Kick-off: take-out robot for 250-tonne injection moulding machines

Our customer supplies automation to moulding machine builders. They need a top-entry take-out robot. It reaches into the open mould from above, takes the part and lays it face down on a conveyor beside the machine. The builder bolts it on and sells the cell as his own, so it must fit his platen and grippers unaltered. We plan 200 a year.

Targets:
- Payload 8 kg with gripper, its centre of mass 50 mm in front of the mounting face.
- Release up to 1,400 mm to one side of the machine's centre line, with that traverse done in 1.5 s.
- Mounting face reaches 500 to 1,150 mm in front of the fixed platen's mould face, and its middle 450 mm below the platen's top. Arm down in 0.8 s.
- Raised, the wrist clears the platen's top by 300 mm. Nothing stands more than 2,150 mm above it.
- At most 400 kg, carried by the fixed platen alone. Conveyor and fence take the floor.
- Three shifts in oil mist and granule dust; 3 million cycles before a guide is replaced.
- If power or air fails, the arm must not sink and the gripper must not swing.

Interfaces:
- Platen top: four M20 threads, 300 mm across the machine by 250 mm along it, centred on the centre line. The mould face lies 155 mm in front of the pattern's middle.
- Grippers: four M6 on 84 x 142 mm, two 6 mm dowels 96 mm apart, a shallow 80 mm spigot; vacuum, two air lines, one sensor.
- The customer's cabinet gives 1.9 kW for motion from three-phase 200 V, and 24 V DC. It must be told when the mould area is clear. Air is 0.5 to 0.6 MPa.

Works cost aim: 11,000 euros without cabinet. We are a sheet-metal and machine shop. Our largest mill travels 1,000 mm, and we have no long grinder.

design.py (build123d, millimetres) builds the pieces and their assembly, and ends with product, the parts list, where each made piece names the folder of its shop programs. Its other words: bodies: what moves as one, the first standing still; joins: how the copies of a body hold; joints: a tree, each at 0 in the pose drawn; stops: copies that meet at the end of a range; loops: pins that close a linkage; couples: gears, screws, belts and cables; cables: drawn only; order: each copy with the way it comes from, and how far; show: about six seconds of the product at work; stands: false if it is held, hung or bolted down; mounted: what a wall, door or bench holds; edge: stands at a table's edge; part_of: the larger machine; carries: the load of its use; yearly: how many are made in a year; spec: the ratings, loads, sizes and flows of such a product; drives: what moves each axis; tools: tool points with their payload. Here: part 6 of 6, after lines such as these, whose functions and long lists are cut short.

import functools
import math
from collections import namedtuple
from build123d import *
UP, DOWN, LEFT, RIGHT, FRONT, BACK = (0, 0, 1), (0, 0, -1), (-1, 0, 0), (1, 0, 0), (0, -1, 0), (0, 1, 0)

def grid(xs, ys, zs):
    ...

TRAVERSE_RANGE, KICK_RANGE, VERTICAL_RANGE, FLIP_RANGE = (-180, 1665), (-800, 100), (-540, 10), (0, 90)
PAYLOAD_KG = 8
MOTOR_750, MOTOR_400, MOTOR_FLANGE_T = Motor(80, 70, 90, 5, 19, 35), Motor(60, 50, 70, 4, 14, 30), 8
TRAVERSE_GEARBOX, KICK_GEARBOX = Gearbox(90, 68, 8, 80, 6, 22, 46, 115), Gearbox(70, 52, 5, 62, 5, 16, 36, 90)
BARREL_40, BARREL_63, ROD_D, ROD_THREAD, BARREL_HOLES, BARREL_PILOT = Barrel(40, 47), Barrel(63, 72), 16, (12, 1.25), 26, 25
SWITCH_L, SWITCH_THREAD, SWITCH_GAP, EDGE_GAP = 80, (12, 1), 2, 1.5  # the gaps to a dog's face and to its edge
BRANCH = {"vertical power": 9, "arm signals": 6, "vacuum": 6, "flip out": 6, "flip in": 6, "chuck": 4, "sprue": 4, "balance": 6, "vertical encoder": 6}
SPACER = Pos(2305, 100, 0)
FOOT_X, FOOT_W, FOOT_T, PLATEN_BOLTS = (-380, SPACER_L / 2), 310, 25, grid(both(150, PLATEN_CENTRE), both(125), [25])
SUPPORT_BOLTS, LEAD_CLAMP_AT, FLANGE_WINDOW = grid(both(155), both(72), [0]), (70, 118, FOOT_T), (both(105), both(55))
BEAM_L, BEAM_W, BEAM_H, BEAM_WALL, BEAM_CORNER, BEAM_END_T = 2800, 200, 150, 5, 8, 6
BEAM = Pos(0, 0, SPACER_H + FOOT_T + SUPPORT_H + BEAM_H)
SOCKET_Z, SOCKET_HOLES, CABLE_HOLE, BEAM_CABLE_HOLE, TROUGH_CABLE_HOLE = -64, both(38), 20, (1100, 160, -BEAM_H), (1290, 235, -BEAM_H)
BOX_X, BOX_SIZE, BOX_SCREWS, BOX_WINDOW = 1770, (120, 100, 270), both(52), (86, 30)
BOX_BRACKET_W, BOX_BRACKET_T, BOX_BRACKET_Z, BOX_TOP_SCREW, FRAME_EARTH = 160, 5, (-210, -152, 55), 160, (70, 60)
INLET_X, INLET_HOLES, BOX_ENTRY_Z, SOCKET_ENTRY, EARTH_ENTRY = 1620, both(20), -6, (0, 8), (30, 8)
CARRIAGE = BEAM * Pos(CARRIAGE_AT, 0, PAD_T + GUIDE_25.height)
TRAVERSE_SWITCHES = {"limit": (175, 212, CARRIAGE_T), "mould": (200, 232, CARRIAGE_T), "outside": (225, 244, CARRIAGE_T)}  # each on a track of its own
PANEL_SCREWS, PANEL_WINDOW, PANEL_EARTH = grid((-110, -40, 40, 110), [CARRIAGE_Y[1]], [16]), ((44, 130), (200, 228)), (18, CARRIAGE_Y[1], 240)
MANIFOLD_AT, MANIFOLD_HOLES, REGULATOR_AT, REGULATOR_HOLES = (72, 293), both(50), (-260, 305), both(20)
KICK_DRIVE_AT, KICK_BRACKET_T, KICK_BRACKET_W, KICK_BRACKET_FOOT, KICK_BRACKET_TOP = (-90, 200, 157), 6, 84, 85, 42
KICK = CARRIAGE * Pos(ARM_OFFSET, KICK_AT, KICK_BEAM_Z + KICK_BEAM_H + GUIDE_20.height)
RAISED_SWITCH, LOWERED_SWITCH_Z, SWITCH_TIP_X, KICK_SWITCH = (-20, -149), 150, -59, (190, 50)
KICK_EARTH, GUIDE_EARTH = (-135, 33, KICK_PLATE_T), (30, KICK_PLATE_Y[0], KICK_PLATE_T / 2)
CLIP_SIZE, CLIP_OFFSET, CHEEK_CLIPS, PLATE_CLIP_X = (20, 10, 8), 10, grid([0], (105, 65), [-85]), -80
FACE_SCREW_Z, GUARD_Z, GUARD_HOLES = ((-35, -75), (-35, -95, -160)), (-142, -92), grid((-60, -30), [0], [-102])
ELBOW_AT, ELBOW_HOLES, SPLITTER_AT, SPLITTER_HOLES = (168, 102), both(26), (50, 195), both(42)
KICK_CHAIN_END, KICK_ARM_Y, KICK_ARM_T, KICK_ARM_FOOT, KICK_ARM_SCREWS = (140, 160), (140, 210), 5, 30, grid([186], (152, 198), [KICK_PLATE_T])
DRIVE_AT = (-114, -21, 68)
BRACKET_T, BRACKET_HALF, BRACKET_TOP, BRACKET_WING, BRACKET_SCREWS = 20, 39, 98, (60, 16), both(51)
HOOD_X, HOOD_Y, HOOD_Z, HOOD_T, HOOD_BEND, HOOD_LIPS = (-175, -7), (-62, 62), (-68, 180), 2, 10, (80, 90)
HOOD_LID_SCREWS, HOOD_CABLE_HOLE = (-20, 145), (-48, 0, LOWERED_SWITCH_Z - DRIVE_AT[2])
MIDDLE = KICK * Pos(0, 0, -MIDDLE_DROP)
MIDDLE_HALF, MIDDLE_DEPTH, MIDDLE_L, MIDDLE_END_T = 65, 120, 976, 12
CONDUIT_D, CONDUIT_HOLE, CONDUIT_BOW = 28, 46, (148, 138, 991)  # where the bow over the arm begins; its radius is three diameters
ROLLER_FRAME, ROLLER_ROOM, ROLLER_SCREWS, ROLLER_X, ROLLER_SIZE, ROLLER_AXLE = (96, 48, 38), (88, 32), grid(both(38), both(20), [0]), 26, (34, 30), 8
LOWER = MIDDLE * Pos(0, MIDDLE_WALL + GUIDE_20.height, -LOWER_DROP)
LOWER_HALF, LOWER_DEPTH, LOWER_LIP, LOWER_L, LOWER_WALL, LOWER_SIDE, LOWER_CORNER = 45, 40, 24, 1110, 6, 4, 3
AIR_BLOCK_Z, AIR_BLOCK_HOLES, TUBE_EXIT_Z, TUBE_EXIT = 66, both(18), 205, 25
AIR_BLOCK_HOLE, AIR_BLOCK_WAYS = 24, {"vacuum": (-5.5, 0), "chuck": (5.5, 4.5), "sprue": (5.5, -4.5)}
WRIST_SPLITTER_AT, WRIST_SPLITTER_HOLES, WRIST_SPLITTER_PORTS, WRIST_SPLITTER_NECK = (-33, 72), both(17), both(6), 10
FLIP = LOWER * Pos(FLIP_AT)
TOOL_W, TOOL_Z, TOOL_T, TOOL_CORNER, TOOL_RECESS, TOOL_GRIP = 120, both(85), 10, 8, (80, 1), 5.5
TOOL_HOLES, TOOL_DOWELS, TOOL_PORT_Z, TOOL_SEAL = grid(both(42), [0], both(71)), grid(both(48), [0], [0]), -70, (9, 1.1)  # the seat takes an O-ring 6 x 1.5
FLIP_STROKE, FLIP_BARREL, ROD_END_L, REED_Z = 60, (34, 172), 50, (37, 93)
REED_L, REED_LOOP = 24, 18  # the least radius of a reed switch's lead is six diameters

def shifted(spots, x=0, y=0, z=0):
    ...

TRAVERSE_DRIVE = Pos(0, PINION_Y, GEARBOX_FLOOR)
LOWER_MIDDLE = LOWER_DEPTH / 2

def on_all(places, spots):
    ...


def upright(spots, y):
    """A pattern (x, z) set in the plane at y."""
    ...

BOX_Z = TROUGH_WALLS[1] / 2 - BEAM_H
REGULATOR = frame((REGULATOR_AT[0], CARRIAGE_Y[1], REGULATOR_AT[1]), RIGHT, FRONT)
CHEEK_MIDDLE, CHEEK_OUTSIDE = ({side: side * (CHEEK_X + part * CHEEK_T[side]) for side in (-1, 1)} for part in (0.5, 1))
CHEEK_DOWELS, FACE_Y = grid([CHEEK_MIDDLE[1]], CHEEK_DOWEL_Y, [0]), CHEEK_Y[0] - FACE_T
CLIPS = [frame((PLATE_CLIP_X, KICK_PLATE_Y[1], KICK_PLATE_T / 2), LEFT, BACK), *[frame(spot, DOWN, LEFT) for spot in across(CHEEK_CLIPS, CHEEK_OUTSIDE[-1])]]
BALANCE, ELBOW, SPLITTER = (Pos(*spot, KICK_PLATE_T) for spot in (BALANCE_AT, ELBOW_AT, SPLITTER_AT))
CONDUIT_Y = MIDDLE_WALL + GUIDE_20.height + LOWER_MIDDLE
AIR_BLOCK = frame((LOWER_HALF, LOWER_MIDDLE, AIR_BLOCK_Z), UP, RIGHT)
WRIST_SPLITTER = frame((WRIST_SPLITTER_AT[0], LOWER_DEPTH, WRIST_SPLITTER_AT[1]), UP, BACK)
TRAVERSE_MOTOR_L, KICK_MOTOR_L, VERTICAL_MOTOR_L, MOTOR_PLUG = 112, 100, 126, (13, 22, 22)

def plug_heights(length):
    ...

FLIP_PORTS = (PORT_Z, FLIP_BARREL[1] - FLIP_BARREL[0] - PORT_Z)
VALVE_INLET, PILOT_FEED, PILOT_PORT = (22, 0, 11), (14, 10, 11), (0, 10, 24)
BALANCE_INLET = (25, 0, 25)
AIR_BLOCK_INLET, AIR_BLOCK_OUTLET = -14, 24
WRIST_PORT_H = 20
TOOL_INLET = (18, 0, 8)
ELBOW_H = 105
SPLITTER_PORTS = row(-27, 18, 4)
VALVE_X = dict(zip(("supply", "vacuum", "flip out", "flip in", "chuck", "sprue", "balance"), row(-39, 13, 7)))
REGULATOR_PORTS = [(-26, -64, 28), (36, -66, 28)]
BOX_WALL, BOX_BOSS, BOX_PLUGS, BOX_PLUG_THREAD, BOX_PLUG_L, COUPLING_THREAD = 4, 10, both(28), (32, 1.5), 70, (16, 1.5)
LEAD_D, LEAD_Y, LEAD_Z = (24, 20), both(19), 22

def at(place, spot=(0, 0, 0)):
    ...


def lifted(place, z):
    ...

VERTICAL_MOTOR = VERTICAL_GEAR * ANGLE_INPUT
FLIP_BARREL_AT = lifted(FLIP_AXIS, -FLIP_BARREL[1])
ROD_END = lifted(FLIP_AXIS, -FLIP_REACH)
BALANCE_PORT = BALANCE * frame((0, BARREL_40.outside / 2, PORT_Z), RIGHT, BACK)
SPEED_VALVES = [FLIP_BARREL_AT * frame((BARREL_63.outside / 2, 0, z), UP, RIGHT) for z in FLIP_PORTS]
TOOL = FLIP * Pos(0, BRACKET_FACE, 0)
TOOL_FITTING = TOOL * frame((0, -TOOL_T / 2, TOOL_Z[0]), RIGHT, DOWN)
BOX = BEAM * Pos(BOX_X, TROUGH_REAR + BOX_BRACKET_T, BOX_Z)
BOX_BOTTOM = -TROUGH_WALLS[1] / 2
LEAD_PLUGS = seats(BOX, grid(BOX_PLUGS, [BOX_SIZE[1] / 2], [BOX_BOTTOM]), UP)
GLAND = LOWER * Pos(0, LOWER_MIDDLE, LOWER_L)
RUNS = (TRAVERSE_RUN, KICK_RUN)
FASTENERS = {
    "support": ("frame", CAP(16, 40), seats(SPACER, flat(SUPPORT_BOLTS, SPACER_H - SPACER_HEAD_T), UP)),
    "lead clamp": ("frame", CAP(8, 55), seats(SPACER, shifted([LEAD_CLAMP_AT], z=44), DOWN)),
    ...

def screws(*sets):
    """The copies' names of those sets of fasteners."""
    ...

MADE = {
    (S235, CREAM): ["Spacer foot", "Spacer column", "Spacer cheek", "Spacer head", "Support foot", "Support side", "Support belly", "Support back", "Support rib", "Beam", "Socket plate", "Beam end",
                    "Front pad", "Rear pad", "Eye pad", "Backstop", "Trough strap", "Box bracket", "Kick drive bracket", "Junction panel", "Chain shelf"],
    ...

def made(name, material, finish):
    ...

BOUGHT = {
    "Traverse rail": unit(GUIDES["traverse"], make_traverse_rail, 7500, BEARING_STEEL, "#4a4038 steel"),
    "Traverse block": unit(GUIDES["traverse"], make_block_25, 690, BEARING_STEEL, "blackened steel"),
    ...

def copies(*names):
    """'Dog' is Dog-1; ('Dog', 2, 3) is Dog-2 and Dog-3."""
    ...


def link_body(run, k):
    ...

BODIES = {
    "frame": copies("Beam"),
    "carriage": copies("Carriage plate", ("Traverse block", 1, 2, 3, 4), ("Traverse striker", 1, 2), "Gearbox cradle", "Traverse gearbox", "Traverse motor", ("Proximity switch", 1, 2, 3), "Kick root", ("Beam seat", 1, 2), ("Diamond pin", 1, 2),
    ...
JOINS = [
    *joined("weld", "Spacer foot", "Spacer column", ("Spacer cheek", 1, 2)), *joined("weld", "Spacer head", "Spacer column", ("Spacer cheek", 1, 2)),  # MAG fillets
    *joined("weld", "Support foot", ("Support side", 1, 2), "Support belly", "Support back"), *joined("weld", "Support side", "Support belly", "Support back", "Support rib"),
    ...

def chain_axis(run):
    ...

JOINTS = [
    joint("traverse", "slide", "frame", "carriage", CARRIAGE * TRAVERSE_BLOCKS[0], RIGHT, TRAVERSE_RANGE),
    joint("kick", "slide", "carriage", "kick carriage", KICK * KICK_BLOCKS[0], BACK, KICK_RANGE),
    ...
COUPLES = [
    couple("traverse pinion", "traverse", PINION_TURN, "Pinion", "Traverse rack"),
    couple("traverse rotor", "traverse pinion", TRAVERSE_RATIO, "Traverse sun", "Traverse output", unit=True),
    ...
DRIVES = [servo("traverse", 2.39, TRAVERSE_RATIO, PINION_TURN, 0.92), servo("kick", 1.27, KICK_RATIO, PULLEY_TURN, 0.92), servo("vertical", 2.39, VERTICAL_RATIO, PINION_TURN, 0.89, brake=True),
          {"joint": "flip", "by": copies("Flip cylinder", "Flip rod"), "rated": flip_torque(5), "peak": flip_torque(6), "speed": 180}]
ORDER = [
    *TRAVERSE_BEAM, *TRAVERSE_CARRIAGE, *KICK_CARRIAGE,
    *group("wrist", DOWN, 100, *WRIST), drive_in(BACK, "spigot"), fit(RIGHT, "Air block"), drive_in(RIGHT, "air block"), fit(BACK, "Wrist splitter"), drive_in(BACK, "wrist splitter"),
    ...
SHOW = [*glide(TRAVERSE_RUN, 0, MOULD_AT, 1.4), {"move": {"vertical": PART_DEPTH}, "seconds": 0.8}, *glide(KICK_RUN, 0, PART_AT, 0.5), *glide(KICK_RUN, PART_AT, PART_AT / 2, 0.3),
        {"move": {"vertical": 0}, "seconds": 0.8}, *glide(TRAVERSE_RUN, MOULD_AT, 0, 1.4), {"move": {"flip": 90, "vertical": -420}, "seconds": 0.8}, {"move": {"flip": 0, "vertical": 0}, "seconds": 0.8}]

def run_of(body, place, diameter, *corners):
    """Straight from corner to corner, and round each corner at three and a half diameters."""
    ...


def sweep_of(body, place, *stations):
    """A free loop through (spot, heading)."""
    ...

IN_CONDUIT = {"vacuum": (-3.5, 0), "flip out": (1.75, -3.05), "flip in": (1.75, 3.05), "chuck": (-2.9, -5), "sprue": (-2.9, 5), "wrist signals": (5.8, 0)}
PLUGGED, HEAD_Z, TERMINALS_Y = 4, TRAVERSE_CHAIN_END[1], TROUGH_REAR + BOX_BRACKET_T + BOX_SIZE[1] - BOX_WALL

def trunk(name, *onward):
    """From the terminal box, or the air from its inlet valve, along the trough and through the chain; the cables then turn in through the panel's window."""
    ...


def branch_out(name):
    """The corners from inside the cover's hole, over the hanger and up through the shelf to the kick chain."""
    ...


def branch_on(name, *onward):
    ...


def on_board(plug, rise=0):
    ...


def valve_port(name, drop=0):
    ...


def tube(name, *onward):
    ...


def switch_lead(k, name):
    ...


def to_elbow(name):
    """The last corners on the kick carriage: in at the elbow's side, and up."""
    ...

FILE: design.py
def in_conduit(out=0, beside=0):
    """From the elbow up over the arm's top plate and down between the rollers to the gland, that far outside and behind the conduit's centre line."""
    x, y, z = CONDUIT_BOW
    span = Vector(x, y - CONDUIT_Y)
    top = (x / 2, (y + CONDUIT_Y) / 2 + beside, z + span.length / 2 + out)
    return (sweep_of("kick carriage", KICK * ELBOW, ((out, beside, ELBOW_H), UP))
            + sweep_of("middle stage", MIDDLE, ((x + out, y + beside, z), UP), (top, -span), *[((-out, CONDUIT_Y + beside, height), DOWN) for height in (z, MIDDLE_L - ROLLER_FRAME[2])])
            + sweep_of("lower stage", GLAND, ((-out, beside, 30), DOWN)))


def down_the_arm(name, size, *onward):
    out, beside = IN_CONDUIT[name]
    return in_conduit(out, beside) + run_of("lower stage", LOWER, size, (-out, LOWER_MIDDLE + beside, LOWER_L - 50), (-out, LOWER_MIDDLE + beside, 400), *onward)


def arm_tube(name, *onward):
    return tube(name, (None, 256, KICK_CHAIN_END[1]), (None, 256, ELBOW_PORT[2]), *to_elbow(name)) + down_the_arm(name, BRANCH[name], *onward)


def hand_tube(name):
    x, y, z = inlet = at(AIR_BLOCK, (*AIR_BLOCK_WAYS[name], AIR_BLOCK_INLET))
    return arm_tube(name, (x - 4 * BRANCH[name], y, 300), (x - 4 * BRANCH[name], y, z), inlet)


def from_splitter(port, size, *onward):
    return run_of("kick carriage", KICK, size, at(SPLITTER, (SPLITTER_PORTS[port], 0, 30 - PLUGGED)), at(SPLITTER, (SPLITTER_PORTS[port], 0, 60 + 6 * port)), *onward)


def reed_lead(k):
    """From the splitter's port between the switches, and round behind its own to the far end; the loop takes the barrel's swing."""
    x, way, radius = -BARREL_63.outside / 2 - 5, 2 * k - 1, REED_LOOP
    end = REED_Z[k] + way * REED_L / 2
    return (sweep_of("lower stage", LOWER * WRIST_SPLITTER, ((WRIST_SPLITTER_PORTS[k], 0, WRIST_PORT_H - PLUGGED), UP))
            + on_barrel(((x, 0, end - 2 * way * radius), BACK), ((x, 2 * radius, end), (0, 0, way)), ((x, radius, end + way * radius), FRONT), *[((x, 0, end - way * depth), (0, 0, -way)) for depth in (0, PLUGGED)]))


def pilot_tube(k):
    """From one speed valve's tube to the other's check valve."""
    ends = [at(FLIP_BARREL_AT.inverse() * SPEED_VALVES[n], spot) for n, spot in ((k, PILOT_FEED), (1 - k, PILOT_PORT))]
    return run_of("flip barrel", FLIP_BARREL_AT, 4, ends[0], *upright(ends, -25 - 5 * k), ends[1])


def on_barrel(*stations):
    return sweep_of("flip barrel", FLIP_BARREL_AT, *stations)


ELBOW_PORT, VALVE_OFF = at(ELBOW, (26, 0, 32)), BARREL_63.outside / 2 + VALVE_INLET[2]
TRAVERSE_PLUGS = [at(lifted(TRAVERSE_DRIVE, TRAVERSE_GEARBOX.length), (MOTOR_750.flange / 2 + MOTOR_PLUG[0] - PLUGGED, 0, z)) for z in plug_heights(TRAVERSE_MOTOR_L)]
KICK_PLUGS = [shifted([KICK_DRIVE_AT], KICK_GEARBOX.length + z, -(MOTOR_400.flange + MOTOR_PLUG[0]) / 2, MOTOR_PLUG[1] / 2 - PLUGGED)[0] for z in plug_heights(KICK_MOTOR_L)]
VERTICAL_PLUGS = [at(KICK.inverse() * VERTICAL_MOTOR, ((MOTOR_750.flange + MOTOR_PLUG[0]) / 2, 0, z)) for z in plug_heights(VERTICAL_MOTOR_L)]
HOOD_GAP_Y, SWITCH_TAIL_X = DRIVE_AT[1] + (HOOD_Y[0] - BRACKET_HALF) / 2, SWITCH_TIP_X - SWITCH_L
IN_CLIPS = on_all(CLIPS, [(CLIP_OFFSET, 0, CLIP_SIZE[2] / 2)])
REGULATOR_IN, REGULATOR_OUT = (at(REGULATOR, spot) for spot in REGULATOR_PORTS)
LEAD_ENDS = [at(plug, (0, 0, BOX_PLUG_L)) for plug in LEAD_PLUGS]
LEAD_GRIPS = [at(SPACER * Pos(LEAD_CLAMP_AT), (-15, y, LEAD_Z)) for y in LEAD_Y]
ORANGE, GREEN, EARTH, SHEATH, HOSE = "#d9772b rubber", "#2f6b46 rubber", "#a9c42c plastic", "black rubber", "#202022 plastic"

# Rails, all from the control cabinet through the two leads and the terminal box:
#   200 V three-phase, 1.9 kW, 16 A peak: three servo amplifiers in the cabinet. Traverse 750 W (4.4 A, 13 A peak), kick 400 W (2.6 A, 8 A peak) and
#     vertical 750 W (4.4 A, 13 A peak) each have a 4 x 1.5 power cable with earth and a shielded encoder cable (5 V, 0.1 A) from their amplifier.
#     Each amplifier trips on its motor's overload, and stops its axis at a limit switch.
#   24 V DC, 2 A: the vertical brake (0.42 A, a pair in its power cable, from the amplifier's brake relay), the buzzer (0.04 A), and by the signal cable the IO board,
#     which fuses it at 1 A, drives the vacuum, blow-off, chuck and sprue coils (0.04 A each) and feeds six proximity switches, two reed switches, the vacuum switch and
#     the hand's grip sensor (0.01 A each), whose signals go back to the cabinet's inputs.
#   24 V DC behind the stop circuit, on a core and a fuse of its own: the two flip coils (0.04 A each).
#   Earth: the cabinet holds the breaker and fuses; its earth comes with the leads, and the frame, the carriage's panel and the kick plate each have a wire and a screw on bare metal.
#   Air, 0.5 to 0.6 MPa: the lockable inlet valve on the trough, filter regulator, manifold, then tubes to the flip cylinder, the balance regulator and the hand's three ports.
#   Stop circuit: the pendant's stop button, the fence contacts at the interlock socket, and the moulding machine's stop and gate contacts lie in series. They brake the servos to a halt,
#     then drop the amplifiers' contactor and the brake. They cut the flip coils at once: the 5/3 valve vents both tubes, and the check valves on the cylinder hold the wrist. The hand keeps its part.
#   Moulding machine: the cabinet has the Euromap 12 plug. The arm descends only on the OUTSIDE cam, or on the MOULD cam with the mould open; a relay gives "mould area free" only while RAISED or OUTSIDE is on.
ROUTES = [
    (LEAD_D[0], SHEATH, sweep_of("frame", Pos(), (LEAD_ENDS[0], DOWN), ((1830, 430, 440), (1, -0.1, -1.1)), ((2130, 300, 140), (1, -0.45, -0.75)), (LEAD_GRIPS[0], RIGHT), (Vector(LEAD_GRIPS[0]) + (30, 0, 0), RIGHT))),
    (LEAD_D[1], SHEATH, sweep_of("frame", Pos(), (LEAD_ENDS[1], DOWN), ((1890, 430, 460), (1, -0.1, -0.95)), ((2170, 330, 215), (1, -0.45, -0.9)), (LEAD_GRIPS[1], RIGHT), (Vector(LEAD_GRIPS[1]) + (30, 0, 0), RIGHT))),
    (4, SHEATH, run_of("frame", BOX, 4, (0, BOX_SIZE[1] / 2, BOX_BOTTOM + BOX_SIZE[2] - 10), (0, BOX_SIZE[1] / 2, 40), (0, BOX_SIZE[1] - BOX_WALL, 40))),
    (6, SHEATH, run_of("frame", BEAM, 6, (-40, BEAM_W / 2, SOCKET_Z), (100, BEAM_W / 2, SOCKET_Z), (300, BEAM_CABLE_HOLE[1], -140), (900, BEAM_CABLE_HOLE[1], -140), (1040, BEAM_CABLE_HOLE[1], -110), shifted([BEAM_CABLE_HOLE], z=25)[0],
                       shifted([BEAM_CABLE_HOLE], z=-34)[0], shifted([TROUGH_CABLE_HOLE], z=-34)[0], shifted([TROUGH_CABLE_HOLE], z=40)[0], *grid([BOX_X + SOCKET_ENTRY[0]], (TROUGH_CABLE_HOLE[1], TERMINALS_Y), [BOX_Z + SOCKET_ENTRY[1]]))),
    (9, SHEATH, trunk("signals", (None, 185, HEAD_Z + 4), on_board("trunk", 58), on_board("trunk"))),
    (9, ORANGE, trunk("kick power", (KICK_PLUGS[0][0], KICK_PLUGS[0][1], HEAD_Z - 4), KICK_PLUGS[0])),
    (6, GREEN, trunk("kick encoder", (*KICK_PLUGS[1][:2], HEAD_Z), KICK_PLUGS[1])),
    (6, GREEN, trunk("traverse encoder", (None, 200, HEAD_Z), (85, *TRAVERSE_PLUGS[1][1:]), TRAVERSE_PLUGS[1])),
    (9, ORANGE, trunk("traverse power", (None, 160, HEAD_Z), (None, *TRAVERSE_PLUGS[0][1:]), TRAVERSE_PLUGS[0])),
    (6, SHEATH, trunk("vertical encoder", (None, 185, HEAD_Z), *branch_out("vertical encoder")) + branch_on("vertical encoder", (None, 250, KICK_CHAIN_END[1]), (None, 250, 230), (None, 0, 215))
     + sweep_of("kick carriage", KICK, ((200, -70, 204), (-1, 0, -0.08)), ((40, -70, 173), (-1, 0, -0.35)), ((-52, -72, 103), (-1, 0, -1.6)))
     + run_of("kick carriage", KICK, 6, (-100, HOOD_GAP_Y, 72), (-155, HOOD_GAP_Y, 72), (-155, HOOD_GAP_Y, VERTICAL_PLUGS[1][2]), (-155, *VERTICAL_PLUGS[1][1:]), VERTICAL_PLUGS[1])),
    (9, SHEATH, trunk("vertical power", (None, 180, HEAD_Z), *branch_out("vertical power"))
     + branch_on("vertical power", (None, 250, KICK_CHAIN_END[1]), (213, 250, 35), (213, -47, 29), (-25, -47, 29), (-75, HOOD_GAP_Y, 56), (VERTICAL_PLUGS[0][0], HOOD_GAP_Y, 56),
                 (VERTICAL_PLUGS[0][0], HOOD_GAP_Y, VERTICAL_PLUGS[0][2]), shifted(VERTICAL_PLUGS, y=PLUGGED - MOTOR_PLUG[1] / 2)[0])),
    (10, HOSE, trunk("air", (70, None, HEAD_Z), (70, 320, 110), (-60, 266, 108), (-139, 266, 104)) + sweep_of("carriage", CARRIAGE, ((-257, 245, 76), (-1, -0.2, 0)), ((-326, 227, 151), UP), (REGULATOR_IN, (0.3, 0, 1)))),
    (10, HOSE, sweep_of("carriage", CARRIAGE, (REGULATOR_OUT, DOWN), ((-262, 205, 135), (0, -0.5, -1)), ((-215, 135, 92), (1, -0.5, 0.1)))
     + run_of("carriage", CARRIAGE, 10, (-150, 124, 118), (-68, 124, 118), (-64, 140, 212), (-40, *valve_port("supply", 41)[1:]), valve_port("supply", 41), valve_port("supply"))),
    (6, SHEATH, run_of("carriage", CARRIAGE, 6, on_board("valves"), on_board("valves", 26), (MANIFOLD_AT[0] + VALVE_X["supply"] - 6, *on_board("valves", 26)[1:]))),
    *[(4, SHEATH, switch_lead(k, name)) for k, name in enumerate(TRAVERSE_SWITCHES)],
    (6, SHEATH, run_of("carriage", CARRIAGE, 6, on_board("arm"), on_board("arm", 75), (70, 150, 250), *branch_out("arm signals"))
     + branch_on("arm signals", (None, 240, KICK_CHAIN_END[1]), (None, 240, 40), (160, 230, 32), (135, SPLITTER_AT[1], 29), at(SPLITTER, (48, 0, 9)))),
    *[(BRANCH[name], HOSE, hand_tube(name)) for name in AIR_BLOCK_WAYS],
    (6, HOSE, arm_tube("flip out", (-2, 14, 300), (-2, 14, TUBE_EXIT_Z - 4), (-2, 65, TUBE_EXIT_Z - 4), (13.5, 89, TUBE_EXIT_Z - 4)) + on_barrel(((VALVE_OFF, 0, FLIP_PORTS[1] + VALVE_INLET[0]), DOWN))),

    (6, HOSE, arm_tube("flip in", (-2, 21, 300), (-2, 21, TUBE_EXIT_Z + 3), (-2, 80, TUBE_EXIT_Z + 3), (6, 95, TUBE_EXIT_Z + 3))
     + on_barrel(((VALVE_OFF, 22, FLIP_PORTS[1]), DOWN), ((VALVE_OFF, 0, FLIP_PORTS[0] + VALVE_INLET[0]), DOWN))),
    *[(4, HOSE, pilot_tube(k)) for k in (0, 1)],
    (6, HOSE, tube("balance", (None, 268, KICK_CHAIN_END[1]), (None, 268, 31), (0, 235, 31), at(BALANCE_PORT, shifted([BALANCE_INLET], 30)[0]), at(BALANCE_PORT, BALANCE_INLET))),
    (4, SHEATH, from_splitter(0, 4, (-20, 228, 80), (*IN_CLIPS[0][:2], 80), (*IN_CLIPS[0][:2], IN_CLIPS[1][2]), (-118, 170, IN_CLIPS[1][2]), shifted(IN_CLIPS, y=20)[1], shifted(IN_CLIPS, y=-25)[2],
                              (-126, 25, -150), (-158, 15, -151), (-158, *RAISED_SWITCH), (SWITCH_TAIL_X, *RAISED_SWITCH))),
    (4, SHEATH, from_splitter(1, 4, *grid([DRIVE_AT[0] + HOOD_CABLE_HOLE[0]], (200, RAISED_SWITCH[0]), [LOWERED_SWITCH_Z]), (SWITCH_TAIL_X, RAISED_SWITCH[0], LOWERED_SWITCH_Z))),
    (4, SHEATH, from_splitter(2, 4, (120, 150, 92), (125, KICK_SWITCH[1], 105), (*KICK_SWITCH, 105), (*KICK_SWITCH, SWITCH_L - PLUGGED))),
    (4, SHEATH, from_splitter(3, 4, (150, 128, 104), (222, 128, 80), *[(222 if x is None else x, *rest) for x, *rest in to_elbow("wrist signals")])
     + down_the_arm("wrist signals", 4, (WRIST_SPLITTER_AT[0], LOWER_MIDDLE, 250), (WRIST_SPLITTER_AT[0], LOWER_MIDDLE, WRIST_SPLITTER_AT[1]), at(WRIST_SPLITTER, (0, 0, 1 - LOWER_WALL)))),
    *[(3, SHEATH, reed_lead(k)) for k in (0, 1)],
    (3, EARTH, run_of("frame", BOX, 3, *upright([EARTH_ENTRY], BOX_SIZE[1] - BOX_WALL), *upright([EARTH_ENTRY], -22), (FRAME_EARTH[0], -22, 30), (FRAME_EARTH[0], -BOX_BRACKET_T - 2, FRAME_EARTH[1] - 5))),
    (3, EARTH, run_of("carriage", CARRIAGE, 3, on_board("trunk", 24), (PANEL_EARTH[0] - 20, 228, PANEL_EARTH[2]), shifted([PANEL_EARTH], -5, -2)[0])),
    (3, EARTH, run_of("kick carriage", KICK, 3, shifted(VERTICAL_PLUGS, y=MOTOR_PLUG[1] / 2 - PLUGGED)[0], *grid(VERTICAL_PLUGS[0][:1], KICK_EARTH[1:2], (VERTICAL_PLUGS[0][2], 110)), (*KICK_EARTH[:2], 80), shifted([KICK_EARTH], z=2)[0])),
    (3, SHEATH, run_of("kick carriage", KICK, 3, shifted([GUIDE_EARTH], y=-2)[0], (30, FACE_Y - 3, -12), (30, FACE_Y - 2, -145), (CHEEK_MIDDLE[1] - 22, FACE_Y - 3, -166), (CHEEK_MIDDLE[1], FACE_Y - 3, FACE_SCREW_Z[1][-1]))),  # earths the arm's guide
    (CONDUIT_D, "#3a3a3c plastic", in_conduit()),
    (6, "#e8ece6 plastic", sweep_of("lower stage", LOWER * AIR_BLOCK, ((*AIR_BLOCK_WAYS["vacuum"], AIR_BLOCK_OUTLET), UP)) + sweep_of("lower stage", FLIP, ((100, 0, 120), (0.4, -0.3, -1)))
     + sweep_of("tool", TOOL, ((116, 10, 20), (0, -0.2, -1))) + sweep_of("tool", TOOL_FITTING, (shifted([TOOL_INLET], 20)[0], LEFT), (TOOL_INLET, LEFT))),
]
CABLES = [{"d": diameter, "finish": finish, "through": stations} for diameter, finish, stations in ROUTES]

product = {
    "name": "Injection moulding take-out robot",
    "yearly": 200,
    "pieces": {**{name: made(name, material, finish) for (material, finish), names in MADE.items() for name in names}, **BOUGHT},
    "bodies": {body: [*names, *screws(*[role for role, (on, _, _) in FASTENERS.items() if on == body])] for body, names in BODIES.items()},
    "joins": JOINS,
    "joints": JOINTS,
    "couples": COUPLES,
    "loops": [{"between": ["flip rod", "tool"], "at": at(ROD_END), "axis": RIGHT}, *[{"between": [link_body(run, run.chain.links - 1), run.moving], "at": run.head, "axis": chain_axis(run)} for run in RUNS]],
    "stops": [{"joint": name, "at": span[end], "between": copies(*pair)} for name, span, pairs in (
        ("traverse", TRAVERSE_RANGE, (("Traverse striker", "Black stop"), (("Traverse striker", 2), ("Black stop", 2)))),
        ("kick", KICK_RANGE, (("Kick plate", "Kick stop"), ("Kick plate", ("Kick stop", 2)))),
        ("vertical", VERTICAL_RANGE, (("Striker", "Arm buffer"), ("Rod lug", "Bumper")))) for end, pair in enumerate(pairs)]
    + [{"joint": "flip", "at": angle, "between": ["Tool plate-1", screws(role)[0]]} for angle, role in zip(FLIP_RANGE, ("upright stop", "flipped stops"))],
    "drives": DRIVES,
    "tools": [{"on": "Tool plate-1", "at": at(TOOL, (0, -TOOL_T, 0)), "payload_kg": PAYLOAD_KG}],
    "carries": [{"on": ["Tool plate-1"], "newtons": round(9.81 * PAYLOAD_KG)}],
    "cables": CABLES,
    "order": ORDER,
    "show": SHOW,
    "stands": False,
    "mounted": ["Spacer foot-1"],
    "edge": [0, -1, FOOT_W / 2 - SPACER.position.Y],  # the mould opens in front of the platen
    "part_of": "injection moulding machine",
    "spec": {"grams": 375000, "volts": 200, "watts": 1900,
             "flows": [{"of": "air", "bar": 1, "in": at(TOOL_FITTING, shifted([TOOL_INLET], -2)[0]), "out": at(TOOL, (0, 2 - TOOL_T, TOOL_PORT_Z)), "bore": 2}]},
}
